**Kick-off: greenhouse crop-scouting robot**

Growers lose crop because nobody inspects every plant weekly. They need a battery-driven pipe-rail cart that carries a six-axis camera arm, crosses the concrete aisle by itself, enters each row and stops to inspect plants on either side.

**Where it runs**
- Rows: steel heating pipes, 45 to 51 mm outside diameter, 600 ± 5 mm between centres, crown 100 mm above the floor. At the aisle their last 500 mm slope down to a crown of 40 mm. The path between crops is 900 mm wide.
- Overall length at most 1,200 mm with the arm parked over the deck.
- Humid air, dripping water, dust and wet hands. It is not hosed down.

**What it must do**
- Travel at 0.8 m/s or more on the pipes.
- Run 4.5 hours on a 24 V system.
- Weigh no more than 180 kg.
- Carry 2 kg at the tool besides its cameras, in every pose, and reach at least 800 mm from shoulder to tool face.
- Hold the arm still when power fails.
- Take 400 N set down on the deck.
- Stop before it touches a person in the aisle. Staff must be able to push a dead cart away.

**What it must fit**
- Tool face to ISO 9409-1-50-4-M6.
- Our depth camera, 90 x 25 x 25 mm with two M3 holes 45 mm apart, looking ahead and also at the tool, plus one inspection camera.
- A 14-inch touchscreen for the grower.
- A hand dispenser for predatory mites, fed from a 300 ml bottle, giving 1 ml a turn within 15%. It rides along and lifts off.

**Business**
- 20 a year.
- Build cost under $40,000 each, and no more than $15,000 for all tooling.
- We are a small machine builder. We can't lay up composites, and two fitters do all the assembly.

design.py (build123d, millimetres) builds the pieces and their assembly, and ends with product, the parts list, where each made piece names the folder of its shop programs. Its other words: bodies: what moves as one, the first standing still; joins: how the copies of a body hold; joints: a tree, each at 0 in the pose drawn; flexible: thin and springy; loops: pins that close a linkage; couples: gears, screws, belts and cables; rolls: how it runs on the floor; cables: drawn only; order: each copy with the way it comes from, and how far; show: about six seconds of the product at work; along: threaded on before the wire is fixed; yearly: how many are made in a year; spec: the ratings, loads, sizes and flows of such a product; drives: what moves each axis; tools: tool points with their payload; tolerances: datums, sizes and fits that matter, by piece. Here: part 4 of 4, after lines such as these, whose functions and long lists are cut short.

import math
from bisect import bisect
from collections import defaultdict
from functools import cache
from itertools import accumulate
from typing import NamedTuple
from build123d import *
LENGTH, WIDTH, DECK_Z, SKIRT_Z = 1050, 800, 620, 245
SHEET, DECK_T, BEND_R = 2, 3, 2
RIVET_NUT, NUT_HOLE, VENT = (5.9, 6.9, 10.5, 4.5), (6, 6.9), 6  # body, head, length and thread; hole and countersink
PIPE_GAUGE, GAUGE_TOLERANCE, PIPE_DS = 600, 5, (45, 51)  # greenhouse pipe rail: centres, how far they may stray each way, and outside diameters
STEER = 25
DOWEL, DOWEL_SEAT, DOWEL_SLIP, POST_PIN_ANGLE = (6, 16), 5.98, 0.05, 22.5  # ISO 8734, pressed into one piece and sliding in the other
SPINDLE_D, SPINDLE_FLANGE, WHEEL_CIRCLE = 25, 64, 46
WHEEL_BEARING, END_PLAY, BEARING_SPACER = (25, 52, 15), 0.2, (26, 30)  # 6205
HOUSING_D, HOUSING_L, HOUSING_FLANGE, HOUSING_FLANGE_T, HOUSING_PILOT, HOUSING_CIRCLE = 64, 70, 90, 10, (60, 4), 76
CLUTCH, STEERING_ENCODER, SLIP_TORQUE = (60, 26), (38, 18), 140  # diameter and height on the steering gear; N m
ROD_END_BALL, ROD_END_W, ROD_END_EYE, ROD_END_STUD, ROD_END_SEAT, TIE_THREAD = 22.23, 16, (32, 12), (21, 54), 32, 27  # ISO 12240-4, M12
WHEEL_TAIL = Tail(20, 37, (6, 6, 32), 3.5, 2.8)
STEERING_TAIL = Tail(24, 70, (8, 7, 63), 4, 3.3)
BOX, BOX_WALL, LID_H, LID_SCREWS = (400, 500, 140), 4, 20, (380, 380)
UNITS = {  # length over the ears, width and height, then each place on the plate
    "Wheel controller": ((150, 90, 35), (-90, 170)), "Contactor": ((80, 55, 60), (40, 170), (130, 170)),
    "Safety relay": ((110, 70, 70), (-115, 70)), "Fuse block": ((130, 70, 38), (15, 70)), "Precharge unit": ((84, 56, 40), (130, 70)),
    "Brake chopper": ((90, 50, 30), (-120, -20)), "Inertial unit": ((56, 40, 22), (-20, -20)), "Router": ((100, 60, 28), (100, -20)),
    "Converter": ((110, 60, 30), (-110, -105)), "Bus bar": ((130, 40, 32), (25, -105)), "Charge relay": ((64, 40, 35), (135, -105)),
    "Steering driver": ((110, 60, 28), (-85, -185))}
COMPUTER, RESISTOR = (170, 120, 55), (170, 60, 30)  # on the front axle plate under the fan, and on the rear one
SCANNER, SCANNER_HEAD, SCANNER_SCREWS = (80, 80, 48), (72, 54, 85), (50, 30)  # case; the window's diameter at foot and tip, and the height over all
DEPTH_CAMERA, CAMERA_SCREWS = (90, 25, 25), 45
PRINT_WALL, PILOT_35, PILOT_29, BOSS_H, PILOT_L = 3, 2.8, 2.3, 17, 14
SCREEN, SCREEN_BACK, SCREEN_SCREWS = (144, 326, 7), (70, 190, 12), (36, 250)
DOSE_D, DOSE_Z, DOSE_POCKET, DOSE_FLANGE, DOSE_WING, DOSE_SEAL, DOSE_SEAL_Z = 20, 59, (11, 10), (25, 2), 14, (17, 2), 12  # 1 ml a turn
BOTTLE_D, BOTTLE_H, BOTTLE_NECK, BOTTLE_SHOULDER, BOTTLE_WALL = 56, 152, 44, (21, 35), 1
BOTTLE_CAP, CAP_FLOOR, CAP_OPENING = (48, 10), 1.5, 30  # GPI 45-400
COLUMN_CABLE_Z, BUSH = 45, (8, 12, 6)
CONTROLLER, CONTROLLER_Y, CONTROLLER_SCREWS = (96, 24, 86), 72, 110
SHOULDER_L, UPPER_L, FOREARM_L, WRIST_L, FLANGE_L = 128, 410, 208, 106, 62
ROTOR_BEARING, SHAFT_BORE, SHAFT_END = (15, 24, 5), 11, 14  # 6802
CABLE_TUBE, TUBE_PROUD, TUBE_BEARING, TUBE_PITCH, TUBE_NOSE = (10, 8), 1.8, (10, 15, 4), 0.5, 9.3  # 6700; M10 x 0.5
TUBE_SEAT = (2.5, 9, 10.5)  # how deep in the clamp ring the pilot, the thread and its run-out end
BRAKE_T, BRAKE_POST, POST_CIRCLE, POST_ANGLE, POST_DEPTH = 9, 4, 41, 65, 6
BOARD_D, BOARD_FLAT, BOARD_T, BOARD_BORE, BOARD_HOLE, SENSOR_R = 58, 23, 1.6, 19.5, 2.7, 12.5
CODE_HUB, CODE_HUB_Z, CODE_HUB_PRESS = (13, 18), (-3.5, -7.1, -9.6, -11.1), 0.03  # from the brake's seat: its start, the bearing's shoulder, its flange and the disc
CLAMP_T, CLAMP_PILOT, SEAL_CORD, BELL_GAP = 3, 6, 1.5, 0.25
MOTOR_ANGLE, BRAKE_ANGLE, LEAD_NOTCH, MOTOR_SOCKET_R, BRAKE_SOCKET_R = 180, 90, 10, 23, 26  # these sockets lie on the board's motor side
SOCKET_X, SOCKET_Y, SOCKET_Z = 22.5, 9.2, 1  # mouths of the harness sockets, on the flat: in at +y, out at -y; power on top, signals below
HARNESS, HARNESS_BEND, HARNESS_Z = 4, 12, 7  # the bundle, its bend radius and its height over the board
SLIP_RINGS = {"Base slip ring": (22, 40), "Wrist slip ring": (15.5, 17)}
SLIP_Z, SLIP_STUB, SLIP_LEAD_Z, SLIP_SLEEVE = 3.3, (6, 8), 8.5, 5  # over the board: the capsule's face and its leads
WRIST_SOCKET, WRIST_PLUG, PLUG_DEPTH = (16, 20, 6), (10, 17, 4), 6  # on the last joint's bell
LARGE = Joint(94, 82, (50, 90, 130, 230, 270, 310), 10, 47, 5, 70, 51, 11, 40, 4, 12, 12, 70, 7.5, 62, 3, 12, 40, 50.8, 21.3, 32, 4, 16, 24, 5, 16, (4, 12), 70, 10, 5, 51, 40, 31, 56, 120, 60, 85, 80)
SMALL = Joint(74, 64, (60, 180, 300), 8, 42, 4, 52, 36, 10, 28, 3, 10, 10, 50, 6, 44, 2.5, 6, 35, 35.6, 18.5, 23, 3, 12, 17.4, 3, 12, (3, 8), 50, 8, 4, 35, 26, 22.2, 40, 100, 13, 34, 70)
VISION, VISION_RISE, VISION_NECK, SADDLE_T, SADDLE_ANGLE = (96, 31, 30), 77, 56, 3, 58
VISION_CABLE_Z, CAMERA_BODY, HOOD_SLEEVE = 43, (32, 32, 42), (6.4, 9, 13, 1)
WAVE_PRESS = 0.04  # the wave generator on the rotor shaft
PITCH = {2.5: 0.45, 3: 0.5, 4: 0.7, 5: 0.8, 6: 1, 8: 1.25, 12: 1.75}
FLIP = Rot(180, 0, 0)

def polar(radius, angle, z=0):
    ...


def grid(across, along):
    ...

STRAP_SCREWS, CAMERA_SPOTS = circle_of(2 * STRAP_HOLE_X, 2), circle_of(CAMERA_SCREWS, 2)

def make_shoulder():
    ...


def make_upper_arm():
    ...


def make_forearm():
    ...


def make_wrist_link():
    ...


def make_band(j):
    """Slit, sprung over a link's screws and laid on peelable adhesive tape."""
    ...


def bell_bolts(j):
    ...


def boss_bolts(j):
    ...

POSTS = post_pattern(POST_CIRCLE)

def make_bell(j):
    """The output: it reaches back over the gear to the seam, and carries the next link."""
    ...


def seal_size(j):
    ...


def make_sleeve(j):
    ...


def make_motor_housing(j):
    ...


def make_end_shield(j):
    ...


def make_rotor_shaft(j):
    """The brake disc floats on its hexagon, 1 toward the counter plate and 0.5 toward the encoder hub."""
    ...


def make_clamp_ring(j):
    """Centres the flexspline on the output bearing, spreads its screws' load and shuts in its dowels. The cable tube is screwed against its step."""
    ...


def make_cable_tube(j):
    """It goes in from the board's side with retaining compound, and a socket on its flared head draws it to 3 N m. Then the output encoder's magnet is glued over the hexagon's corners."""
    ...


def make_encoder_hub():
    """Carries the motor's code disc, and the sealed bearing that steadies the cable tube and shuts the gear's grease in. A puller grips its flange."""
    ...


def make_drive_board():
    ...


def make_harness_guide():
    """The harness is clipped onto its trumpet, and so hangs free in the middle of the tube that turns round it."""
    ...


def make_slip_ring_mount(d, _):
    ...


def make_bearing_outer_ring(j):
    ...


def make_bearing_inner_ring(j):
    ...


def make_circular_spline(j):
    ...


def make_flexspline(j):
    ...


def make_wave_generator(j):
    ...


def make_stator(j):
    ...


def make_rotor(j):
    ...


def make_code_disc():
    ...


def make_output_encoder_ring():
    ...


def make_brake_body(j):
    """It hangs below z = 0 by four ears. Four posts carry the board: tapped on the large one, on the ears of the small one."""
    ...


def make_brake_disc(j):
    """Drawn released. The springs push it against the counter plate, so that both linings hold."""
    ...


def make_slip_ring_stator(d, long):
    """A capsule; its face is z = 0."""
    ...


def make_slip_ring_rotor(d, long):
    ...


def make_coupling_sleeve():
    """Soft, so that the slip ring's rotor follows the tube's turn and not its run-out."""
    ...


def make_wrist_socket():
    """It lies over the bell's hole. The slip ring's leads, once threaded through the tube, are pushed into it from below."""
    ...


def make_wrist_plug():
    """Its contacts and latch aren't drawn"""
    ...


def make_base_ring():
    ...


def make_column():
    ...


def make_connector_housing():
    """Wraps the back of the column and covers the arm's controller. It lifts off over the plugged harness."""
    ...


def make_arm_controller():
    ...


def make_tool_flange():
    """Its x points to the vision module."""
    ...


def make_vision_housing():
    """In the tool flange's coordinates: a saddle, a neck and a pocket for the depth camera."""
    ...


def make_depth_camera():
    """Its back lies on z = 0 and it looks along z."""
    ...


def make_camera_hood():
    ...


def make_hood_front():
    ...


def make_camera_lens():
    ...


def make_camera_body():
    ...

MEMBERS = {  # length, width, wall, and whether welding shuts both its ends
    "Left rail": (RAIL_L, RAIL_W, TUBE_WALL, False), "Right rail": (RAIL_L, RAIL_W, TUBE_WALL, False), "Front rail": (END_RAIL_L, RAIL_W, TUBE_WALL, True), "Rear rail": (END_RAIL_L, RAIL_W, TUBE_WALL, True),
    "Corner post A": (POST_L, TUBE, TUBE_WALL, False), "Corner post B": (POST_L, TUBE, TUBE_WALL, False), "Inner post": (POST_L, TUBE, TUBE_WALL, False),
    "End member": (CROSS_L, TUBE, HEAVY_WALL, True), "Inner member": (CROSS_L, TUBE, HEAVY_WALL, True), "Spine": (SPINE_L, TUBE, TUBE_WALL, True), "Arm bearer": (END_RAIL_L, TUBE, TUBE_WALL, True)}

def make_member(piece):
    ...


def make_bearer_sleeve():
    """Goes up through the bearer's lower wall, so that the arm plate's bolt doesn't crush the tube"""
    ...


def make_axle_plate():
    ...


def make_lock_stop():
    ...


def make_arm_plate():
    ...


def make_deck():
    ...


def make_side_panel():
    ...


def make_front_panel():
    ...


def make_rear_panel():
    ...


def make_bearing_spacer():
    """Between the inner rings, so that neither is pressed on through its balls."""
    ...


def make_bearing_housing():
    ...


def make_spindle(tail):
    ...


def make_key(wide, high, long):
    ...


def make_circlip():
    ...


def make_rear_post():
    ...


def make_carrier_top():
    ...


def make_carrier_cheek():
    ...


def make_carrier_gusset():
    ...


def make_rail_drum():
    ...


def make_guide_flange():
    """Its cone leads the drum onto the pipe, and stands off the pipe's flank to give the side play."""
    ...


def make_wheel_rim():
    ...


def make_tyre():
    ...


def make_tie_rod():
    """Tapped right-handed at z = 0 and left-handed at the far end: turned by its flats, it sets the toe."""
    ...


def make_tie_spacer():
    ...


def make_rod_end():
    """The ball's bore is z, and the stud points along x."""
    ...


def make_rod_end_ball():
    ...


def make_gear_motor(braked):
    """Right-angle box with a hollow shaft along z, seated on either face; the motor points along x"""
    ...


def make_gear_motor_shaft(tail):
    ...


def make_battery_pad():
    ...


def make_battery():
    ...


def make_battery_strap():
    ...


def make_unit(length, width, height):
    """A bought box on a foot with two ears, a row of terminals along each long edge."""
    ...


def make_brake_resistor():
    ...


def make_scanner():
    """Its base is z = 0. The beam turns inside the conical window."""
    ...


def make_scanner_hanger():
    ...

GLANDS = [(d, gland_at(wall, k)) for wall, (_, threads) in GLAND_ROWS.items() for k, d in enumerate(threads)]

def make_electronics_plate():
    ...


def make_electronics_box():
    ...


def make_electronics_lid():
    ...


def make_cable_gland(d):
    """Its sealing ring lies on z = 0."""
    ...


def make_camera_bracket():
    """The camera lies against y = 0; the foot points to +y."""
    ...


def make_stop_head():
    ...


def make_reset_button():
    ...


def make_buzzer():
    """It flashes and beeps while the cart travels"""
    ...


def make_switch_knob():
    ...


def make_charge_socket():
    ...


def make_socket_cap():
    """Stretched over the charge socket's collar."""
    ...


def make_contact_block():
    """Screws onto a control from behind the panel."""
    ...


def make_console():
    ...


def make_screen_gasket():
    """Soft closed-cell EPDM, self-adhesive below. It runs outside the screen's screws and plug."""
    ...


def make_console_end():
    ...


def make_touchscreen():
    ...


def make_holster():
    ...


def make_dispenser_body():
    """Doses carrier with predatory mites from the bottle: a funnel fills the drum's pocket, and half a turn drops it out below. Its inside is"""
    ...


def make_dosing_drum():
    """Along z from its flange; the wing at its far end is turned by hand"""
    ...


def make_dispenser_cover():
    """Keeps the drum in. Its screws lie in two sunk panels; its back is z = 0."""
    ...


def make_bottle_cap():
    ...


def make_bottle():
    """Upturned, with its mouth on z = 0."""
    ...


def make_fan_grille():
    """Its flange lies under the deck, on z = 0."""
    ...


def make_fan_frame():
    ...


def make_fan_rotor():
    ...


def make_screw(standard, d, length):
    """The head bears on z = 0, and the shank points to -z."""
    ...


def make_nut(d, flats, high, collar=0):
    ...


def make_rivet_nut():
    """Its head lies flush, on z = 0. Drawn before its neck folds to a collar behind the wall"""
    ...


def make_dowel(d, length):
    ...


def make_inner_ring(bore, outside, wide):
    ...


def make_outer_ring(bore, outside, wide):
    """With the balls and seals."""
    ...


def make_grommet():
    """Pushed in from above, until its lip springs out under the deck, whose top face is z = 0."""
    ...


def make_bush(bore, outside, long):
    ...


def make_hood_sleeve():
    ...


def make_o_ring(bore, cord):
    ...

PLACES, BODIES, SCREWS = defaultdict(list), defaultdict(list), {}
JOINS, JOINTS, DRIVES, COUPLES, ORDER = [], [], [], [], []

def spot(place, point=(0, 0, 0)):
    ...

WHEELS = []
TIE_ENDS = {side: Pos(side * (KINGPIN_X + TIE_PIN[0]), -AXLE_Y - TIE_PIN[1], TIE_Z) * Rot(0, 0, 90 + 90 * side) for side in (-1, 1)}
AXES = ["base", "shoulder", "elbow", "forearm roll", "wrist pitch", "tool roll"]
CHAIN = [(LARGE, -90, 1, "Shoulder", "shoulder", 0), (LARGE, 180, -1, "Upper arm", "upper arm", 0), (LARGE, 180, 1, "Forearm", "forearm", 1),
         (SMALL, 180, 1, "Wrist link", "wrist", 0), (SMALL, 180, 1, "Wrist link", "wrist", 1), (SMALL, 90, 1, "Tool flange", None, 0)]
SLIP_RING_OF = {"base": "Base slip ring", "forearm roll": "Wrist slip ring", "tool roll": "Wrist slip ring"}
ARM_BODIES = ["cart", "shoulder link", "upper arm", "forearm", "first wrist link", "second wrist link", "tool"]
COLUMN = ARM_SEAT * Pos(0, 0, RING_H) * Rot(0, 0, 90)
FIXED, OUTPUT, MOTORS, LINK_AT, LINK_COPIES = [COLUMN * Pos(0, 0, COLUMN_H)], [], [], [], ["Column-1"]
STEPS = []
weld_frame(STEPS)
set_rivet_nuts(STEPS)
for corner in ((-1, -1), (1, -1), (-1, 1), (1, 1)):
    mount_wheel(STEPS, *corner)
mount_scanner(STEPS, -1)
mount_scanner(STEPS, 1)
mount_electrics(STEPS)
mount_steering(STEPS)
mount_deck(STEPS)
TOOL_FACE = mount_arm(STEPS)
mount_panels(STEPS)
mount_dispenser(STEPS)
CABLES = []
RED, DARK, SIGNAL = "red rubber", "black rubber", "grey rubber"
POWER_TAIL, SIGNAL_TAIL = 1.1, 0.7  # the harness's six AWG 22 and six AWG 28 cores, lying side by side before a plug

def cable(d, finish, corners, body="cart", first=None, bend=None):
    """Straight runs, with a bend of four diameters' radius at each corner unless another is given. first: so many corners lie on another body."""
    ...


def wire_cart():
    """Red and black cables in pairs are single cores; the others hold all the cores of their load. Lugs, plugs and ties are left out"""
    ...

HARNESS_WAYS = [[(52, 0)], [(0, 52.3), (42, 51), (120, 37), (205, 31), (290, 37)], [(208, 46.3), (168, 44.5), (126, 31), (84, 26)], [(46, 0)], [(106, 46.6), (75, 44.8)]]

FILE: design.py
def wire_arm():
    def over(k, x, y, height):
        """So high over the board of joint k."""
        return spot(MOTORS[k][1], (x, y, CHAIN[k][0].board - BOARD_T - height))

    def tails(k, side, start, reach):
        """From one point to the power socket on top of the board, and to the signal socket below it."""
        for d, x, height in ((POWER_TAIL, reach, SOCKET_Z), (SIGNAL_TAIL, reach + 1, -BOARD_T - SOCKET_Z)):
            turn = [] if start[0] == reach else [over(k, x, start[1] * 1.8, start[2])]
            cable(d, SIGNAL, [over(k, *start), *turn, over(k, x, side * SOCKET_Y, height), over(k, SOCKET_X, side * SOCKET_Y, height)], MOTORS[k][0], bend=3.2 * d)

    def harness(corners, body, first=None):
        cable(HARNESS, SIGNAL, corners, body, first, HARNESS_BEND + 0.2)

    reach, way = SOCKET_X + 6, [spot(COLUMN, (x, 0, COLUMN_CABLE_Z)) for x in (CONTROLLER_Y - CONTROLLER[1] / 2, SOCKET_X + 6)]
    first = None
    for k, (j, *_) in enumerate(CHAIN):
        (body, place), slip, last = MOTORS[k], SLIP_RINGS.get(SLIP_RING_OF.get(AXES[k])), k == len(CHAIN) - 1
        out, low = max(j.lead, MOTOR_SOCKET_R + 6), j.board + SOCKET_Z
        lead = [(j.lead, j.stack_low - j.coil), *([(j.lead, j.brake + 1), (out, j.brake - 5)] if out > j.lead else []), (out, low), (MOTOR_SOCKET_R, low)]
        cable(1.3, RED, [spot(place, polar(r, MOTOR_ANGLE, z)) for r, z in lead], body, bend=4)
        out = max(j.brake_d / 2, BRAKE_SOCKET_R) + 4.5
        cable(0.9, DARK, [spot(place, polar(r, BRAKE_ANGLE, z)) for r, z in ((j.brake_d / 2, j.brake - 4), (out, j.brake - 4), (out, low), (BRAKE_SOCKET_R, low))], body)

        stub = over(k, 0, 0, SLIP_Z - SLIP_STUB[1])
        if last:
            bell, back = FIXED[k] * FLIP * Pos(0, 0, j.top), WRIST_SOCKET[0] / 2 - PLUG_DEPTH + WRIST_PLUG[0]
            harness(way + [spot(bell, (back + x, 0, WRIST_SOCKET[2] / 2)) for x in (7, 0)], ARM_BODIES[k], first)
            harness([spot(bell), stub], ARM_BODIES[k])
        elif slip:
            harness(way + [over(k, reach, SOCKET_Y, height) for height in ((26, 9) if k else (9,))], body, first)
            tails(k, 1, (reach, SOCKET_Y, 9), reach)
        else:
            harness(way + [over(k, x, SOCKET_Y, -BOARD_T / 2) for x in (BOARD_FLAT + 17, BOARD_FLAT)], body, first)
        if slip:
            side = 1 if last else -1
            tails(k, side, (*tuple(polar(slip[0] / 2, 20 * side))[:2], SLIP_LEAD_Z), reach)
            way, first = [stub], None
        else:
            clip = (HARNESS_BEND + 3, 0, HARNESS_Z)
            tails(k, -1, clip, reach)
            way, first = [over(k, *clip), over(k, 0, 0, HARNESS_Z)], (body, 2)
        way += [] if last else [spot(LINK_AT[k], (x, 0, z)) for x, z in HARNESS_WAYS[k]]

    def camera_port(x, y):
        return spot(TOOL_FACE, (x, y, -PRINT_WALL - CAMERA_BODY[2]))

    # From the last board's power socket and from its signal socket to the inspection camera, and from there to the depth camera.
    for d, out, height, aside, (x, y) in ((POWER_TAIL, reach, SOCKET_Z, 0, (8.5, 8.5)), (SIGNAL_TAIL, reach + 1, -BOARD_T - SOCKET_Z, 3, (10.5, 6))):
        corners = ((SOCKET_X, -SOCKET_Y, height), (out, -SOCKET_Y, height), (out, aside - SOCKET_Y, 9), (x, -y, 9))
        cable(d, SIGNAL, [over(k, *corner) for corner in corners] + [camera_port(x, y)], "tool", bend=3.2 * d)
    cable(POWER_TAIL, SIGNAL, [camera_port(12, 0)] + [spot(OUTPUT[-1], (x, 0, VISION_CABLE_Z + 1)) for x in (12, VISION_RISE - DEPTH_CAMERA[1] / 2)], "tool")


wire_cart()
wire_arm()


def copies(piece, shape):
    return [place * shape for place in PLACES[piece]]


if __name__ == "__main__":
    assembly = Compound(children=[
        *copies("End member", make_member("End member")),  # End member
        *copies("Inner member", make_member("Inner member")),  # Inner member
        *copies("Axle plate", make_axle_plate()),  # Axle plate
        *copies("Corner post B", make_member("Corner post B")),  # Corner post B
        *copies("Inner post", make_member("Inner post")),  # Inner post
        *copies("Corner post A", make_member("Corner post A")),  # Corner post A
        *copies("Spine", make_member("Spine")),  # Spine
        *copies("Lock stop", make_lock_stop()),  # Lock stop
        *copies("Left rail", make_member("Left rail")),  # Left rail
        *copies("Right rail", make_member("Right rail")),  # Right rail
        *copies("Front rail", make_member("Front rail")),  # Front rail
        *copies("Rear rail", make_member("Rear rail")),  # Rear rail
        *copies("Arm bearer", make_member("Arm bearer")),  # Arm bearer
        *copies("Rivet nut", make_rivet_nut()),  # Rivet nut
        *copies("Bearing housing", make_bearing_housing()),  # Bearing housing
        *copies("Wheel bearing outer ring", make_outer_ring(*WHEEL_BEARING)),  # Wheel bearing outer ring
        *copies("Wheel bearing inner ring", make_inner_ring(*WHEEL_BEARING)),  # Wheel bearing inner ring
        *copies("Spindle", make_spindle(WHEEL_TAIL)),  # Spindle
        *copies("Steering spindle", make_spindle(STEERING_TAIL)),  # Steering spindle
        *copies("Bearing spacer", make_bearing_spacer()),  # Bearing spacer
        *copies("Circlip", make_circlip()),  # Circlip
        *copies("Key", make_key(*WHEEL_TAIL.key)),  # Key
        *copies("Steering key", make_key(*STEERING_TAIL.key)),  # Steering key
        *copies("Carrier top", make_carrier_top()),  # Carrier top
        *copies("Carrier cheek", make_carrier_cheek()),  # Carrier cheek
        *copies("Carrier gusset", make_carrier_gusset()),  # Carrier gusset
        *copies("Rail drum", make_rail_drum()),  # Rail drum
        *copies("Guide flange", make_guide_flange()),  # Guide flange
        *copies("Wheel rim", make_wheel_rim()),  # Wheel rim
        *copies("Tyre", make_tyre()),  # Tyre
        *copies("Rear post", make_rear_post()),  # Rear post
        *copies("Dowel 6x16", make_dowel(*DOWEL)),  # Dowel 6x16
        *copies("Drive gear motor", make_gear_motor(True)),  # Drive gear motor
        *copies("Drive gear motor shaft", make_gear_motor_shaft(WHEEL_TAIL)),  # Drive gear motor shaft
        *copies("Scanner hanger", make_scanner_hanger()),  # Scanner hanger
        *copies("Safety scanner", make_scanner()),  # Safety scanner
        *copies("Battery strap", make_battery_strap()),  # Battery strap
        *copies("Battery pad", make_battery_pad()),  # Battery pad
        *copies("Battery", make_battery()),  # Battery
        *copies("Computer", make_unit(*COMPUTER)),  # Computer
        *copies("Brake resistor", make_brake_resistor()),  # Brake resistor
        *copies("Camera bracket", make_camera_bracket()),  # Camera bracket
        *copies("Depth camera", make_depth_camera()),  # Depth camera
        *copies("Electronics plate", make_electronics_plate()),  # Electronics plate
        *copies("Wheel controller", make_unit(*UNITS["Wheel controller"][0])),  # Wheel controller
        *copies("Contactor", make_unit(*UNITS["Contactor"][0])),  # Contactor
        *copies("Safety relay", make_unit(*UNITS["Safety relay"][0])),  # Safety relay
        *copies("Fuse block", make_unit(*UNITS["Fuse block"][0])),  # Fuse block
        *copies("Converter", make_unit(*UNITS["Converter"][0])),  # Converter
        *copies("Inertial unit", make_unit(*UNITS["Inertial unit"][0])),  # Inertial unit
        *copies("Router", make_unit(*UNITS["Router"][0])),  # Router
        *copies("Steering driver", make_unit(*UNITS["Steering driver"][0])),  # Steering driver
        *copies("Bus bar", make_unit(*UNITS["Bus bar"][0])),  # Bus bar
        *copies("Precharge unit", make_unit(*UNITS["Precharge unit"][0])),  # Precharge unit
        *copies("Brake chopper", make_unit(*UNITS["Brake chopper"][0])),  # Brake chopper
        *copies("Charge relay", make_unit(*UNITS["Charge relay"][0])),  # Charge relay
        *copies("Electronics box", make_electronics_box()),  # Electronics box
        *copies("Cable gland", make_cable_gland(12)),  # Cable gland
        *copies("Motor cable gland", make_cable_gland(20)),  # Motor cable gland
        *copies("Electronics lid", make_electronics_lid()),  # Electronics lid

        *copies("Tie rod", make_tie_rod()),  # Tie rod
        *copies("Right-hand rod end", make_rod_end()),  # Right-hand rod end
        *copies("Left-hand rod end", make_rod_end()),  # Left-hand rod end
        *copies("Right-hand rod end ball", make_rod_end_ball()),  # Right-hand rod end ball
        *copies("Left-hand rod end ball", make_rod_end_ball()),  # Left-hand rod end ball
        *copies("Right-hand jam nut", make_nut(12, 18, 6)),  # Right-hand jam nut
        *copies("Left-hand jam nut", make_nut(12, 18, 6)),  # Left-hand jam nut
        *copies("Tie nut", make_nut(12, 18, 10.8, 3.6)),  # Tie nut
        *copies("Tie spacer", make_tie_spacer()),  # Tie spacer
        *copies("Steering gear motor", make_gear_motor(False)),  # Steering gear motor
        *copies("Steering gear motor shaft", make_gear_motor_shaft(STEERING_TAIL)),  # Steering gear motor shaft
        *copies("Arm plate", make_arm_plate()),  # Arm plate
        *copies("Bearer sleeve", make_bearer_sleeve()),  # Bearer sleeve
        *copies("Lock nut", make_nut(8, 13, 6.8, 2.4)),  # Lock nut
        *copies("Deck", make_deck()),  # Deck
        *copies("Grommet", make_grommet()),  # Grommet
        *copies("Console", make_console()),  # Console
        *copies("Screen gasket", make_screen_gasket()),  # Screen gasket
        *copies("Touchscreen", make_touchscreen()),  # Touchscreen
        *copies("Console end", make_console_end()),  # Console end
        *copies("Reset button", make_reset_button()),  # Reset button
        *copies("Reset button block", make_contact_block()),  # Reset button block
        *copies("Holster", make_holster()),  # Holster
        *copies("Dispenser body", make_dispenser_body()),  # Dispenser body
        *copies("Dosing drum", make_dosing_drum()),  # Dosing drum
        *copies("Dispenser cover", make_dispenser_cover()),  # Dispenser cover
        *copies("Drum O-ring", make_o_ring(*DOSE_SEAL)),  # Drum O-ring
        *copies("Bottle", make_bottle()),  # Bottle
        *copies("Bottle cap", make_bottle_cap()),  # Bottle cap
        *copies("Arm controller", make_arm_controller()),  # Arm controller
        *copies("Connector housing", make_connector_housing()),  # Connector housing
        *copies("Fan grille", make_fan_grille()),  # Fan grille
        *copies("Fan frame", make_fan_frame()),  # Fan frame
        *copies("Fan rotor", make_fan_rotor()),  # Fan rotor
        *copies("Fan nut", make_nut(4, 7, 3.2, 1.8)),  # Fan nut
        *copies("Base ring", make_base_ring()),  # Base ring
        *copies("Column", make_column()),  # Column
        *copies("Cable bush", make_bush(*BUSH)),  # Cable bush
        *copies("Large motor housing", make_motor_housing(LARGE)),  # Large motor housing
        *copies("Rotor bearing outer ring", make_outer_ring(*ROTOR_BEARING)),  # Rotor bearing outer ring
        *copies("Rotor bearing inner ring", make_inner_ring(*ROTOR_BEARING)),  # Rotor bearing inner ring
        *copies("Large stator", make_stator(LARGE)),  # Large stator
        *copies("Large rotor shaft", make_rotor_shaft(LARGE)),  # Large rotor shaft
        *copies("Large rotor", make_rotor(LARGE)),  # Large rotor
        *copies("Large end shield", make_end_shield(LARGE)),  # Large end shield
        *copies("Large wave generator", make_wave_generator(LARGE)),  # Large wave generator
        *copies("Large brake body", make_brake_body(LARGE)),  # Large brake body
        *copies("Large brake disc", make_brake_disc(LARGE)),  # Large brake disc
        *copies("Encoder hub", make_encoder_hub()),  # Encoder hub
        *copies("Code disc", make_code_disc()),  # Code disc
        *copies("Tube bearing outer ring", make_outer_ring(*TUBE_BEARING)),  # Tube bearing outer ring
        *copies("Tube bearing inner ring", make_inner_ring(*TUBE_BEARING)),  # Tube bearing inner ring
        *copies("Drive board", make_drive_board()),  # Drive board
        *copies("Large circular spline", make_circular_spline(LARGE)),  # Large circular spline
        *copies("Large sleeve", make_sleeve(LARGE)),  # Large sleeve
        *copies("Large O-ring", make_o_ring(*seal_size(LARGE))),  # Large O-ring
        *copies("Large output bearing outer ring", make_bearing_outer_ring(LARGE)),  # Large output bearing outer ring
        *copies("Large output bearing inner ring", make_bearing_inner_ring(LARGE)),  # Large output bearing inner ring
        *copies("Dowel 4x12", make_dowel(*LARGE.boss_pin)),  # Dowel 4x12
        *copies("Large flexspline", make_flexspline(LARGE)),  # Large flexspline
        *copies("Large clamp ring", make_clamp_ring(LARGE)),  # Large clamp ring
        *copies("Large cable tube", make_cable_tube(LARGE)),  # Large cable tube
        *copies("Large bell", make_bell(LARGE)),  # Large bell
        *copies("Output encoder ring", make_output_encoder_ring()),  # Output encoder ring
        *copies("Base slip ring mount", make_slip_ring_mount(*SLIP_RINGS["Base slip ring"])),  # Base slip ring mount
        *copies("Base slip ring stator", make_slip_ring_stator(*SLIP_RINGS["Base slip ring"])),  # Base slip ring stator
        *copies("Base slip ring rotor", make_slip_ring_rotor(*SLIP_RINGS["Base slip ring"])),  # Base slip ring rotor
        *copies("Wrist slip ring mount", make_slip_ring_mount(*SLIP_RINGS["Wrist slip ring"])),  # Wrist slip ring mount
        *copies("Wrist slip ring stator", make_slip_ring_stator(*SLIP_RINGS["Wrist slip ring"])),  # Wrist slip ring stator
        *copies("Wrist slip ring rotor", make_slip_ring_rotor(*SLIP_RINGS["Wrist slip ring"])),  # Wrist slip ring rotor
        *copies("Coupling sleeve", make_coupling_sleeve()),  # Coupling sleeve
        *copies("Wrist socket", make_wrist_socket()),  # Wrist socket
        *copies("Wrist plug", make_wrist_plug()),  # Wrist plug
        *copies("Harness guide", make_harness_guide()),  # Harness guide
        *copies("Large band", make_band(LARGE)),  # Large band
        *copies("Shoulder", make_shoulder()),  # Shoulder
        *copies("Upper arm", make_upper_arm()),  # Upper arm
        *copies("Forearm", make_forearm()),  # Forearm
        *copies("Small motor housing", make_motor_housing(SMALL)),  # Small motor housing
        *copies("Small stator", make_stator(SMALL)),  # Small stator
        *copies("Small rotor shaft", make_rotor_shaft(SMALL)),  # Small rotor shaft
        *copies("Small rotor", make_rotor(SMALL)),  # Small rotor
        *copies("Small end shield", make_end_shield(SMALL)),  # Small end shield
        *copies("Small wave generator", make_wave_generator(SMALL)),  # Small wave generator
        *copies("Small brake body", make_brake_body(SMALL)),  # Small brake body
        *copies("Small brake disc", make_brake_disc(SMALL)),  # Small brake disc
        *copies("Small circular spline", make_circular_spline(SMALL)),  # Small circular spline
        *copies("Small sleeve", make_sleeve(SMALL)),  # Small sleeve
        *copies("Small O-ring", make_o_ring(*seal_size(SMALL))),  # Small O-ring
        *copies("Small output bearing outer ring", make_bearing_outer_ring(SMALL)),  # Small output bearing outer ring
        *copies("Small output bearing inner ring", make_bearing_inner_ring(SMALL)),  # Small output bearing inner ring
        *copies("Dowel 3x8", make_dowel(*SMALL.boss_pin)),  # Dowel 3x8
        *copies("Small flexspline", make_flexspline(SMALL)),  # Small flexspline
        *copies("Small clamp ring", make_clamp_ring(SMALL)),  # Small clamp ring
        *copies("Small cable tube", make_cable_tube(SMALL)),  # Small cable tube
        *copies("Small bell", make_bell(SMALL)),  # Small bell
        *copies("Small band", make_band(SMALL)),  # Small band
        *copies("Wrist link", make_wrist_link()),  # Wrist link
        *copies("Tool flange", make_tool_flange()),  # Tool flange
        *copies("Vision housing", make_vision_housing()),  # Vision housing
        *copies("Camera hood", make_camera_hood()),  # Camera hood
        *copies("Hood sleeve", make_hood_sleeve()),  # Hood sleeve
        *copies("Hood front", make_hood_front()),  # Hood front
        *copies("Camera lens", make_camera_lens()),  # Camera lens
        *copies("Camera body", make_camera_body()),  # Camera body
        *copies("Front panel", make_front_panel()),  # Front panel
        *copies("Rear panel", make_rear_panel()),  # Rear panel
        *copies("Stop button", make_stop_head()),  # Stop button
        *copies("Stop button block", make_contact_block()),  # Stop button block
        *copies("Main switch", make_switch_knob()),  # Main switch
        *copies("Main switch block", make_contact_block()),  # Main switch block
        *copies("Buzzer", make_buzzer()),  # Buzzer
        *copies("Buzzer block", make_contact_block()),  # Buzzer block
        *copies("Charge socket", make_charge_socket()),  # Charge socket
        *copies("Charge socket block", make_contact_block()),  # Charge socket block
        *copies("Socket cap", make_socket_cap()),  # Socket cap
        *copies("Side panel", make_side_panel()),  # Side panel
        *copies("Button screw M4x16, thread lock", make_screw("ISO7380", 4, 16)),  # Button screw M4x16, thread lock
        *copies("Button screw M4x20, nylon patch", make_screw("ISO7380", 4, 20)),  # Button screw M4x20, nylon patch
        *copies("Button screw M4x30", make_screw("ISO7380", 4, 30)),  # Button screw M4x30
        *copies("Button screw M4x40", make_screw("ISO7380", 4, 40)),  # Button screw M4x40
        *copies("Button screw M4x8, thread lock", make_screw("ISO7380", 4, 8)),  # Button screw M4x8, thread lock
        *copies("Cap screw M12x65", make_screw("ISO4762", 12, 65)),  # Cap screw M12x65
        *copies("Cap screw M2.5x12, thread lock", make_screw("ISO4762", 2.5, 12)),  # Cap screw M2.5x12, thread lock
        *copies("Cap screw M2.5x18, thread lock", make_screw("ISO4762", 2.5, 18)),  # Cap screw M2.5x18, thread lock
        *copies("Cap screw M2.5x20, thread lock", make_screw("ISO4762", 2.5, 20)),  # Cap screw M2.5x20, thread lock
        *copies("Cap screw M2.5x35, thread lock", make_screw("ISO4762", 2.5, 35)),  # Cap screw M2.5x35, thread lock
        *copies("Cap screw M2.5x6, thread lock", make_screw("ISO4762", 2.5, 6)),  # Cap screw M2.5x6, thread lock
        *copies("Cap screw M2.5x8, thread lock", make_screw("ISO4762", 2.5, 8)),  # Cap screw M2.5x8, thread lock
        *copies("Cap screw M3x10, thread lock", make_screw("ISO4762", 3, 10)),  # Cap screw M3x10, thread lock
        *copies("Cap screw M3x12, thread lock", make_screw("ISO4762", 3, 12)),  # Cap screw M3x12, thread lock
        *copies("Cap screw M3x40, thread lock", make_screw("ISO4762", 3, 40)),  # Cap screw M3x40, thread lock
        *copies("Cap screw M3x6, thread lock", make_screw("ISO4762", 3, 6)),  # Cap screw M3x6, thread lock
        *copies("Cap screw M3x8, thread lock", make_screw("ISO4762", 3, 8)),  # Cap screw M3x8, thread lock
        *copies("Cap screw M5x16, thread lock", make_screw("ISO4762", 5, 16)),  # Cap screw M5x16, thread lock
        *copies("Cap screw M5x8, thread lock", make_screw("ISO4762", 5, 8)),  # Cap screw M5x8, thread lock
        *copies("Cap screw M6x16, thread lock", make_screw("ISO4762", 6, 16)),  # Cap screw M6x16, thread lock
        *copies("Cap screw M6x20, thread lock", make_screw("ISO4762", 6, 20)),  # Cap screw M6x20, thread lock
        *copies("Cap screw M6x80, thread lock", make_screw("ISO4762", 6, 80)),  # Cap screw M6x80, thread lock
        *copies("Cap screw M8x20, thread lock", make_screw("ISO4762", 8, 20)),  # Cap screw M8x20, thread lock
        *copies("Cap screw M8x25, thread lock", make_screw("ISO4762", 8, 25)),  # Cap screw M8x25, thread lock
        *copies("Cap screw M8x30, thread lock", make_screw("ISO4762", 8, 30)),  # Cap screw M8x30, thread lock
        *copies("Cap screw M8x45, thread lock", make_screw("ISO4762", 8, 45)),  # Cap screw M8x45, thread lock
        *copies("Sunk screw M3x10, thread lock", make_screw("ISO10642", 3, 10)),  # Sunk screw M3x10, thread lock
        *copies("Sunk screw M4x10, thread lock", make_screw("ISO10642", 4, 10)),  # Sunk screw M4x10, thread lock
        *copies("Sunk screw M4x12, thread lock", make_screw("ISO10642", 4, 12)),  # Sunk screw M4x12, thread lock
        *copies("Sunk screw M4x8, thread lock", make_screw("ISO10642", 4, 8)),  # Sunk screw M4x8, thread lock
        *copies("Sunk screw M8x65", make_screw("ISO10642", 8, 65)),  # Sunk screw M8x65
        *copies("Tapping screw 2.9x9.5", make_screw("TAPPING", 2.9, 9.5)),  # Tapping screw 2.9x9.5
        *copies("Tapping screw 3.5x16", make_screw("TAPPING", 3.5, 16)),  # Tapping screw 3.5x16
    ])


def made(material, finish, *pieces, **more):
    return {piece: {"folder": piece.lower().replace(" ", "_"), "material": material, "finish": finish, **more} for piece in pieces}


def sized(*pieces):
    return [f"{size} {piece}" for size in ("Large", "Small") for piece in pieces]


def bought(name, parts, material=None):
    """parts: each piece of the unit with its finish, its grams and its threads."""
    return {piece: {"bought": name, "finish": finish, "grams": grams, **({"material": material} if material else {}), **({"threads": threads} if threads else {})} for piece, (finish, grams, *threads) in parts.items()}


def thread(d, start, end, male=False, pitch=None, **more):
    return {"male": male, "d": d, "pitch": pitch or PITCH[d], "from": list(start), "to": list(end), **more}


def taps(d, spots, low, high):
    return [thread(d, (x, y, low), (x, y, high)) for x, y in spots]


def o_ring(bore, cord):
    return {"bought": f"ORING {bore}x{cord}", "material": "rubber NBR"}


def dowel(d, length, grams):
    return bought(f"hardened dowel pin {d} m6 x {length}, steel, ISO 8734", {f"Dowel {d}x{length}": ("steel", grams)}, "hardened steel, 60 HRC")


def rod_end(kind, **more):
    stud = thread(12, (ROD_END_STUD[0], 0, 0), (ROD_END_STUD[1], 0, 0), True, **more)
    return bought(f"rod end ISO 12240-4 with {kind.lower()} stud M12, lined, bore 12, 19 kN static", {f"{kind} rod end": ("zinc steel", 59, stud), f"{kind} rod end ball": ("steel", 26)}, "steel")


def joint_units(size, j, motor, reducer, bearing, brake, grams):
    """Winding, hollow wave generator, output bearing and slim brake are ordered to these sizes; they aren't stock items"""
    stator, rotor, spline, cup, plug, outer, inner, body, disc = grams
    posts = taps(2.5, POSTS, -BRAKE_T - BRAKE_POST, POST_DEPTH - BRAKE_T - BRAKE_POST) if j is LARGE else []
    threads = taps(j.bell_bolt, bell_bolts(j), j.ring_low, j.ring_top) + taps(j.boss_bolt, boss_bolts(j), j.ring_low, j.ring_top)
    tube_thread = [(0, 0, j.clamp - CLAMP_T + z) for z in TUBE_SEAT[:2]]
    return {**bought(motor, {f"{size} stator": ("copper", stator), f"{size} rotor": ("steel", rotor)}, "steel"),
            **bought(reducer, {f"{size} circular spline": ("steel", spline), f"{size} flexspline": ("steel", cup), f"{size} wave generator": ("steel", plug)}, "steel"),
            **bought(bearing, {f"{size} output bearing outer ring": ("steel", outer), f"{size} output bearing inner ring": ("steel", inner, *threads)}, "bearing steel 100Cr6"),
            **bought(brake, {f"{size} brake body": ("blackened steel", body, *posts), f"{size} brake disc": ("steel", disc)}, "steel"),
            f"{size} O-ring": o_ring(*seal_size(j)),
            **made("aluminium 7075-T6", "aluminium", f"{size} clamp ring", threads=[thread(CABLE_TUBE[0], *tube_thread, False, TUBE_PITCH)]),
            **made("aluminium 6061-T6", "aluminium", f"{size} cable tube", threads=[thread(CABLE_TUBE[0], *tube_thread, True, TUBE_PITCH)])}


def held(band, *seats):
    """Press seats, each as radius and z, held to this band about the size as drawn."""
    return {"features": [{"at": [r, 0, z], "size": band} for r, z in seats]}


def control(name, piece, finish, grams):
    neck = (0, 0, -SHEET), (0, 0, -13)
    return bought(name, {piece: (finish, grams, thread(22, *neck, True, 1.5)), f"{piece} block": ("black plastic", 45, thread(22, *neck, False, 1.5))})


WHITE, BLACK, GREY = "white paint", "black paint", "#9a9ca3 paint"
LENS_THREAD = (0, 0, -PRINT_WALL), (0, 0, -12)
UNIT_NAMES = {
    "Wheel controller": ("two-axis brushless servo drive 24 V 2 x 30 A with safe torque off and separately fed brake outputs, CAN", "dark grey paint", 520),
    "Contactor": ("DC contactor 24 V coil 80 A with guided contacts", "black plastic", 350),
    "Safety relay": ("programmable two-channel safety relay 24 V 6 A with monitored reset, feedback loop, 20 inputs, eight safety outputs and a speed monitor for two encoders", "yellow plastic", 380),
    "Precharge unit": ("precharge relay 24 V 40 A with 1 ohm 50 W resistor, voltage watch and 0.5 s time-out", "black plastic", 150),
    "Brake chopper": ("brake chopper 24 V, clamps at 31 V, 25 A", "aluminium", 120),
    "Charge relay": ("relay 24 V coil 40 A, with a guided break contact", "black plastic", 70),
    "Fuse block": ("blade fuse block 32 V 100 A, two banks of four ways and a minus bar", "black plastic", 160),
    "Converter": ("DC converter 24 V to 12 V 120 W, four fused outputs", "aluminium", 280),
    "Inertial unit": ("inertial measurement unit 12 V 1 W, CAN, with screw terminals", "orange paint", 55),
    "Router": ("wireless router with four Ethernet ports 12 V 6 W", "dark grey paint", 190),
    "Steering driver": ("brushless servo drive 24 V 20 A with safe torque off, CAN", "dark grey paint", 210),
    "Bus bar": ("two-pole bus bar 100 A with 60 A main fuse and 25 A charge fuse", "black plastic", 260)}
BOX_THREADS = taps(4, grid(*LID_SCREWS), BOX[2] - LID_H, BOX[2]) + [thread(d, spot(place), spot(place, (0, 0, -BOX_WALL)), pitch=1.5) for d, place in GLANDS]
NECK_PITCH = 25.4 / 6

product = {
    "name": "Greenhouse mobile manipulator",
    "yearly": 20,
    "pieces": {
        **made("mild steel S235", BLACK, *MEMBERS, "Axle plate", "Lock stop"),
        **made("stainless steel 304", "stainless steel", "Carrier top", "Carrier cheek", "Carrier gusset"),
        **made("mild steel S235", "zinc steel", "Battery strap", "Scanner hanger", "Bearer sleeve", "Bearing spacer"),
        **made("steel C45", "zinc steel", "Spindle", "Steering spindle"),
        **made("alloy steel 42CrMo4", "zinc steel", "Tie spacer"),
        **made("stainless steel 303", "stainless steel", "Tie rod"),
        **made("aluminium 5052-H32", WHITE, "Deck", "Side panel", "Front panel", "Rear panel", "Console end"),
        **made("aluminium 5052-H32", "aluminium", "Camera bracket"),
        **made("aluminium 6061-T6", "aluminium", "Arm plate", "Electronics plate", "Guide flange", "Encoder hub", *sized("bell", "sleeve", "motor housing", "end shield")),
        **made("aluminium 6061-T6", "black anodised", "Bearing housing", "Rear post", "Rail drum"),
        **made("aluminium 6061-T6", "#1d2c5e paint", "Base ring"),
        **made("aluminium 6061-T6", WHITE, "Column", "Tool flange"),
        **made("aluminium 7075-T6", "aluminium", *sized("rotor shaft")),
        **made("aluminium A356", WHITE, "Shoulder", "Upper arm", "Forearm", "Wrist link"),
        **made("PA12", "white plastic", *sized("band"), flexible=True),
        **made("PA12", "white plastic", "Harness guide", "Base slip ring mount", "Wrist slip ring mount", "Dosing drum"),
        **made("PA12", WHITE, "Console", "Connector housing", "Vision housing"),
        **made("PA12", GREY, "Holster", "Camera hood", "Hood front"),
        **made("PA12", BLACK, "Dispenser body", "Fan grille"),
        **made("PA12", "#5a2420 paint", "Dispenser cover"),
        **made("foam", "black foam", "Screen gasket"),
        **made("FR4", "green plastic", "Drive board"),
        **{piece: {"bought": name, **({"finish": "blackened steel"} if "Button" in piece else {})} for piece, name in SCREWS.items()},
        "Lock nut": {"bought": "ISO7040 M8"},
        "Fan nut": {"bought": "ISO10511 M4"},
        **bought("blind rivet nut M4, reduced head, sheet 0.5-3, steel", {"Rivet nut": ("zinc steel", 1.1, thread(4, (0, 0, RIVET_NUT[3] - RIVET_NUT[2]), (0, 0, -RIVET_NUT[2])))}, "zinc steel"),
        "Tie nut": {"bought": "ISO7040 M12"},
        "Right-hand jam nut": {"bought": "ISO4035 M12"},
        **bought("thin nut M12, left-hand, DIN 439", {"Left-hand jam nut": ("zinc steel", 8, thread(12, (0, 0, 0), (0, 0, 6), hand="left"))}, "steel"),
        **dowel(*DOWEL, 3.5), **dowel(*LARGE.boss_pin, 1.18), **dowel(*SMALL.boss_pin, 0.44),
        "Drum O-ring": o_ring(*DOSE_SEAL),
        **bought("sealed ball bearing 6700-2RS, 10 x 15 x 4", {"Tube bearing outer ring": ("steel", 1.3), "Tube bearing inner ring": ("steel", 0.7)}, "bearing steel 100Cr6"),
        **{f"Wheel bearing {ring} ring": {"bought": "BEARING 6205"} for ring in ("outer", "inner")},
        **{f"Rotor bearing {ring} ring": {"bought": "BEARING 6802"} for ring in ("outer", "inner")},
        "Circlip": {"bought": "shaft circlip DIN 471 25 x 1.2, groove 23.9 x 1.3", "finish": "blackened steel", "material": "spring steel", "grams": 1.84, "flexible": True},
        "Grommet": {"bought": "push-in rubber grommet for a 20 mm hole, 20 x 15, 3 mm panel", "finish": "black rubber", "material": "rubber", "grams": 1.7, "flexible": True},
        **bought("self-adhesive foam pad 78 x 25 x 4", {"Battery pad": ("black foam", 1)}, "foam"),
        **bought("polycarbonate enclosure 500 x 400 x 160, IP66, with threaded entries", {"Electronics box": ("#44474b plastic", 2100, *BOX_THREADS)}, "PC"),
        **bought("polycarbonate enclosure lid 500 x 400, IP66, with foamed gasket", {"Electronics lid": ("#44474b plastic", 1100)}, "PC"),
        **bought("nylon cable gland M12 x 1.5 with sealing ring, for 3.5 to 7 mm, IP68", {"Cable gland": ("black plastic", 3.9, thread(12, (0, 0, 0), (0, 0, -7), True, 1.5))}, "PA6"),
        **bought("nylon cable gland M20 x 1.5 with sealing ring, for 7 to 13 mm, IP68", {"Motor cable gland": ("black plastic", 12.8, thread(20, (0, 0, 0), (0, 0, -7), True, 1.5))}, "PA6"),
        **bought("keyed latching connector for crimp contacts, twelve ways of 3 A, right-angle socket and plug", {"Wrist socket": ("white plastic", 2), "Wrist plug": ("white plastic", 1)}, "PA6"),
        **bought("rubber cap for a 24 mm socket, on a lanyard", {"Socket cap": ("black rubber", 3.5)}, "rubber EPDM"),
        **bought("silicone sleeve 6 x 8 x 5", {"Coupling sleeve": ("white rubber", 0.15)}, "silicone"),
        **bought("HDPE bottle 300 ml, neck 45-400", {"Bottle": ("#f1ece6 plastic", 25, thread(BOTTLE_NECK, (0, 0, 0), (0, 0, BOTTLE_CAP[1] - CAP_FLOOR), True, NECK_PITCH))}, "HDPE"),
        **bought("open-top screw cap 45-400", {"Bottle cap": ("black plastic", 5, thread(BOTTLE_NECK, (0, 0, CAP_FLOOR), (0, 0, BOTTLE_CAP[1]), False, NECK_PITCH))}, "bakelite"),
        **bought("nylon cable bush 8 x 12 x 6", {"Cable bush": ("black plastic", 0.45)}, "PA6"),
        **bought("flanged steel spacer sleeve for M6, 6.4 x 9 x 5", {"Hood sleeve": ("zinc steel", 2)}, "steel"),
        **bought("parallel key DIN6885 A 6 x 6 x 32, steel C45", {"Key": ("steel", 8.7)}, "steel C45"),
        **bought("parallel key DIN6885 A 8 x 7 x 63, steel C45", {"Steering key": ("steel", 27)}, "steel C45"),
        **rod_end("Right-hand"), **rod_end("Left-hand", hand="left"),
        **bought("wheel 240 x 36, solid rubber tyre on an aluminium rim, 200 kg", {"Wheel rim": (BLACK, 950)}, "aluminium"),
        **bought("wheel 240 x 36, solid rubber tyre on an aluminium rim, 200 kg", {"Tyre": ("black rubber", 800)}, "rubber"),
        **bought("right-angle brushless gear motor 24 V 250 W, 20 to 1, with safety encoder and a brake whose latching hand release opens a switch", {"Drive gear motor": (BLACK, 3300), "Drive gear motor shaft": ("steel", 450)}),
        **bought(f"right-angle brushless gear motor 24 V 200 W, 300 to 1, 100 N m, with a slip clutch set to {SLIP_TORQUE} N m, whose latching hand release opens a switch, and an absolute encoder on the hollow shaft behind it",
                 {"Steering gear motor": (BLACK, 4200), "Steering gear motor shaft": ("steel", 400)}),
        **bought("lithium iron phosphate battery 25.6 V 20 Ah 512 Wh, with protection, thermistor and 40 A fuse", {"Battery": ("#1767c4 plastic", 5000)}),
        **{piece: entry for unit, (name, *look) in UNIT_NAMES.items() for piece, entry in bought(name, {unit: look}).items()},
        **bought("sealed fanless computer 12 V 40 W, IP65, with CAN and digital inputs", {"Computer": ("dark grey paint", 1100)}),
        **bought("aluminium-clad brake resistor 1.5 ohm 200 W, IP65, with a thermal switch that opens at 100 C", {"Brake resistor": ("aluminium", 440)}),
        **bought("safety laser scanner 24 V 6 W, protective field 3 m, two safety outputs, switched fields, IP65", {"Safety scanner": ("dark grey paint", 650, *taps(5, grid(*SCANNER_SCREWS), 0, 8))}),
        **bought("arm controller 24 V 10 W, limits the arm to 12 A, Ethernet to CAN and to single-pair Ethernet", {"Arm controller": ("aluminium", 300)}),
        **bought("stereo depth camera 9 to 30 V 3 W, Ethernet", {"Depth camera": ("black plastic", 72, *taps(3, CAMERA_SPOTS, 0, 6))}),
        **bought("inspection camera with lens 9 to 30 V 2 W, single-pair Ethernet, with a powered second port", {"Camera lens": ("black plastic", 35, thread(26, *LENS_THREAD, True, 0.75)), "Camera body": ("black plastic", 70, thread(26, *LENS_THREAD, False, 0.75))}),
        **bought("touchscreen 14 inch 12 V 8 W, front and rim sealed to IP65", {"Touchscreen": ("#1c2426 plastic", 650, *taps(3, grid(*SCREEN_SCREWS), -SCREEN[2], 5 - SCREEN[2]))}),
        **bought("axial fan with brushless motor and ribbed corners, 120 x 25, 12 V 3.6 W", {"Fan frame": ("black plastic", 95), "Fan rotor": ("black plastic", 55)}),
        **control("emergency stop button 22 mm, two break contacts 24 V 6 A", "Stop button", "red plastic", 40),
        **control("push button 22 mm, momentary, one make contact 24 V 6 A", "Reset button", "blue plastic", 20),
        **control("flashing buzzer 22 mm, 24 V 0.5 W, 80 dB", "Buzzer", "orange plastic", 15),
        **control("battery isolator switch 22 mm, 32 V 63 A", "Main switch", "red plastic", 40),
        **control("charging socket 22 mm, two poles 30 V 30 A and a pilot contact", "Charge socket", "black plastic", 20),
        **joint_units("Large", LARGE, "frameless torque motor 70 x 10, bore 40, 0.75 N m at 7.2 A, 2.1 N m peak", "strain wave reducer, high-torque hollow-shaft cup set size 20, bore 14, 120 to 1, 64 N m on average",
                      "bolted crossed roller bearing 16 x 70 x 11", "slim spring-applied brake 1.3 N m, 24 V 4 W, floating disc with hexagon bore 13.5, 56 x 9", (193, 72, 110, 42, 80, 128, 131, 118, 18)),
        **joint_units("Small", SMALL, "frameless torque motor 50 x 8, bore 26, 0.25 N m at 4 A, wound for 24 V", "strain wave reducer, high-torque hollow-shaft cup set size 14, bore 14, 100 to 1, 14 N m on average",
                      "bolted crossed roller bearing 12 x 52 x 10", "slim spring-applied brake 0.5 N m, 24 V 4 W, floating disc with hexagon bore 13.5, 40 x 9", (83, 33, 45, 18, 27, 72, 57, 52, 8)),
        **bought("reflective code disc 28 x 17 x 0.2, stainless steel, with index", {"Code disc": ("steel", 0.6)}, "stainless steel 304"),
        **bought("diametric ring magnet 18 x 13 x 4", {"Output encoder ring": ("nickel", 3.6)}),
        **bought("slip ring capsule 22 x 40, two ways of 48 V 15 A and six of 2 A, leads at the side", {"Base slip ring stator": ("black plastic", 24), "Base slip ring rotor": ("brass", 16)}),
        **bought("slip ring capsule 15.5 x 17, twelve ways of 48 V 2 A, leads at the side", {"Wrist slip ring stator": ("black plastic", 5), "Wrist slip ring rotor": ("brass", 4)}),
    },
    "tolerances": {**{f"{size} rotor shaft": held("js6", ((SHAFT_END + WAVE_PRESS) / 2, j.gear_top - 3), (ROTOR_BEARING[0] / 2, j.bulkhead + 2), (ROTOR_BEARING[0] / 2, j.shield), (CODE_HUB[0] / 2, j.brake - 5))
                      for size, j in (("Large", LARGE), ("Small", SMALL))},
                   "Encoder hub": held("JS7", (CODE_HUB[0] / 2, -5)),
                   **{piece: held("js6", (SPINDLE_D / 2, 5), (SPINDLE_D / 2, HOUSING_L - 5)) for piece in ("Spindle", "Steering spindle")},
                   "Bearing housing": held("JS7", (WHEEL_BEARING[1] / 2, 5), (WHEEL_BEARING[1] / 2, HOUSING_L - 5))},
    "bodies": dict(BODIES),
    # Glue in the joints is retaining compound; under the bands, the wrist socket and the screen's gasket it is adhesive tape. Rivet nuts are set with a puller
    "joins": JOINS,
    "joints": JOINTS,
    "loops": [{"between": ["tie rod", "right knuckle"], "at": spot(TIE_ENDS[1]), "axis": [0, 0, 1]}],
    "couples": COUPLES,
    # The joints have no torque sensors: a contact shows in the motor's current and in the gear's twist between the two encoders
    "drives": DRIVES,
    "rolls": {"along": [0, -1, 0], "wheels": WHEELS},
    # Stretched level with this load as well as its cameras, the shoulder holds 54 of its rated 60 N m.
    "tools": [{"on": "Tool flange-1", "at": spot(OUTPUT[-1], (0, 0, FLANGE_L)), "payload_kg": 2}],
    # Battery rail, 25.6 V 60 A: four packs in parallel, bus bar with main fuse, main switch, first bank of the fuse block.
    #   The charge socket is dead until the charger feeds its pilot contact: that closes the charge relay to the bus bar (25 A fuse) and opens the stop circuit.
    # First bank: converter (10 A), safety relay (5 A). Its stud feeds two contactors in series, and they the second bank. Every load returns to the block's minus bar.
    #   The precharge unit fills the drives' 6 mF past the second contactor through 1 ohm (29 A for a moment), and closes that contactor when they are within 2 V, or gives up after 0.5 s.
    #   Arm controller, cameras, boards and idle drives take 24 W meanwhile, which leaves 1 V across it (1.2 V on an empty battery); 47 W would still pass. RUN follows once the contactor is shut.
    # Second bank, the drive rail: wheel controller (40 A; two motors with brakes and encoders, 12 A each, 30 A for two seconds, one cable each),
    #   steering driver (20 A; motor and encoder, 10 A), arm controller (15 A), and the brake chopper (25 A), whose resistor takes 640 W at 31 V: the cart's 230 J in 0.4 s.
    #   If the chopper fails short, the resistor's thermal switch opens the stop circuit within about a minute, and the contactors take the battery off it.
    # Arm rail, 25.6 V 12 A, to which the controller plans its moves: twelve cores (three plus and three minus of 5 A each; two RUN, CAN, camera pair) run from board to board,
    #   through slip rings at base, forearm roll and tool roll, and through the wrist plug ahead of the last. The wrist takes 5 A at most.
    #   The last board feeds the inspection camera from its power socket, and the camera pair from its signal socket; that camera's second port serves the wrist's depth camera.
    #   CAN ends in 120 ohms in the controller and in the last plug. Each board drives its motor (7.2 A, 10.2 A peak) and switches its brake (0.2 A).
    #   It reads the output's magnet, and the motor's code disc by light; with the brake still shut it finds the rotor's phase by current pulses.
    # Logic rail, 12 V 10 A, from the converter: router, fan, inertial unit (on the drives' CAN), and the computer, which feeds touchscreen and front camera. Plugs are fitted after the glands.
    # Stop circuit, 24 V 3 A: each of the three stop buttons opens both channels of the safety relay. That drops both contactors, whose guided contacts it watches,
    #   opens the torque-off inputs of wheel controller and steering driver, and cuts RUN, which alone feeds every brake coil and wakes the arm's gate drivers.
    #   The resistor's thermal switch and the switch on each wheel brake's hand release open it too, each by a lead of its own: the cart can't drive with a brake released.
    #   So does the switch on the steering clutch's hand release: by the brake pair that the steering motor leaves free in its cable, and on from the steering driver in its torque-off lead.
    #   It closes again only at the reset button, and tells the computer its state.
    # Travel guard: the safety relay feeds both scanners and the buzzer. It reads the wheels' encoders by a cable from the wheel controller, and picks each scanner's field by way and speed:
    #   1.1 m at 1.72 m/s, of which 0.26 passes until the brakes grip and 0.7 in braking. A broken field or overspeed takes torque and brake feed off the wheels alone.
    "cables": CABLES,
    "order": ORDER + STEPS,
    "show": [{"move": {"roll": 300}, "seconds": 1.5},
             {"move": {"base": 85, "shoulder": 25, "elbow": -60, "wrist pitch": 65}, "seconds": 1.5},
             {"move": {"shoulder": -25, "elbow": -20, "forearm roll": 35, "wrist pitch": -15, "tool roll": -35}, "seconds": 1.2},
             {"move": {"base": -85, "shoulder": 10, "elbow": -45, "forearm roll": -35, "wrist pitch": 40, "tool roll": 35}, "seconds": 2},
             {"move": {"base": 0, "shoulder": 0, "elbow": 0, "forearm roll": 0, "wrist pitch": 0, "tool roll": 0, "steering": STEER}, "seconds": 1.3}],
    "spec": {"size": [LENGTH, WIDTH, None], "grams": 140000, "volts": 24, "run_hours": 4.5, "mates": [["Tool flange-1", "PCD 50"]],
             "pipe_rail": {"gauge": PIPE_GAUGE, "gauge_tolerance": GAUGE_TOLERANCE, "pipe_diameters": list(PIPE_DS)},
             "loads": [{"on": "Deck-1", "newtons": 400, "way": [0, 0, -1], "at": [0, 0, DECK_Z]}]},
}
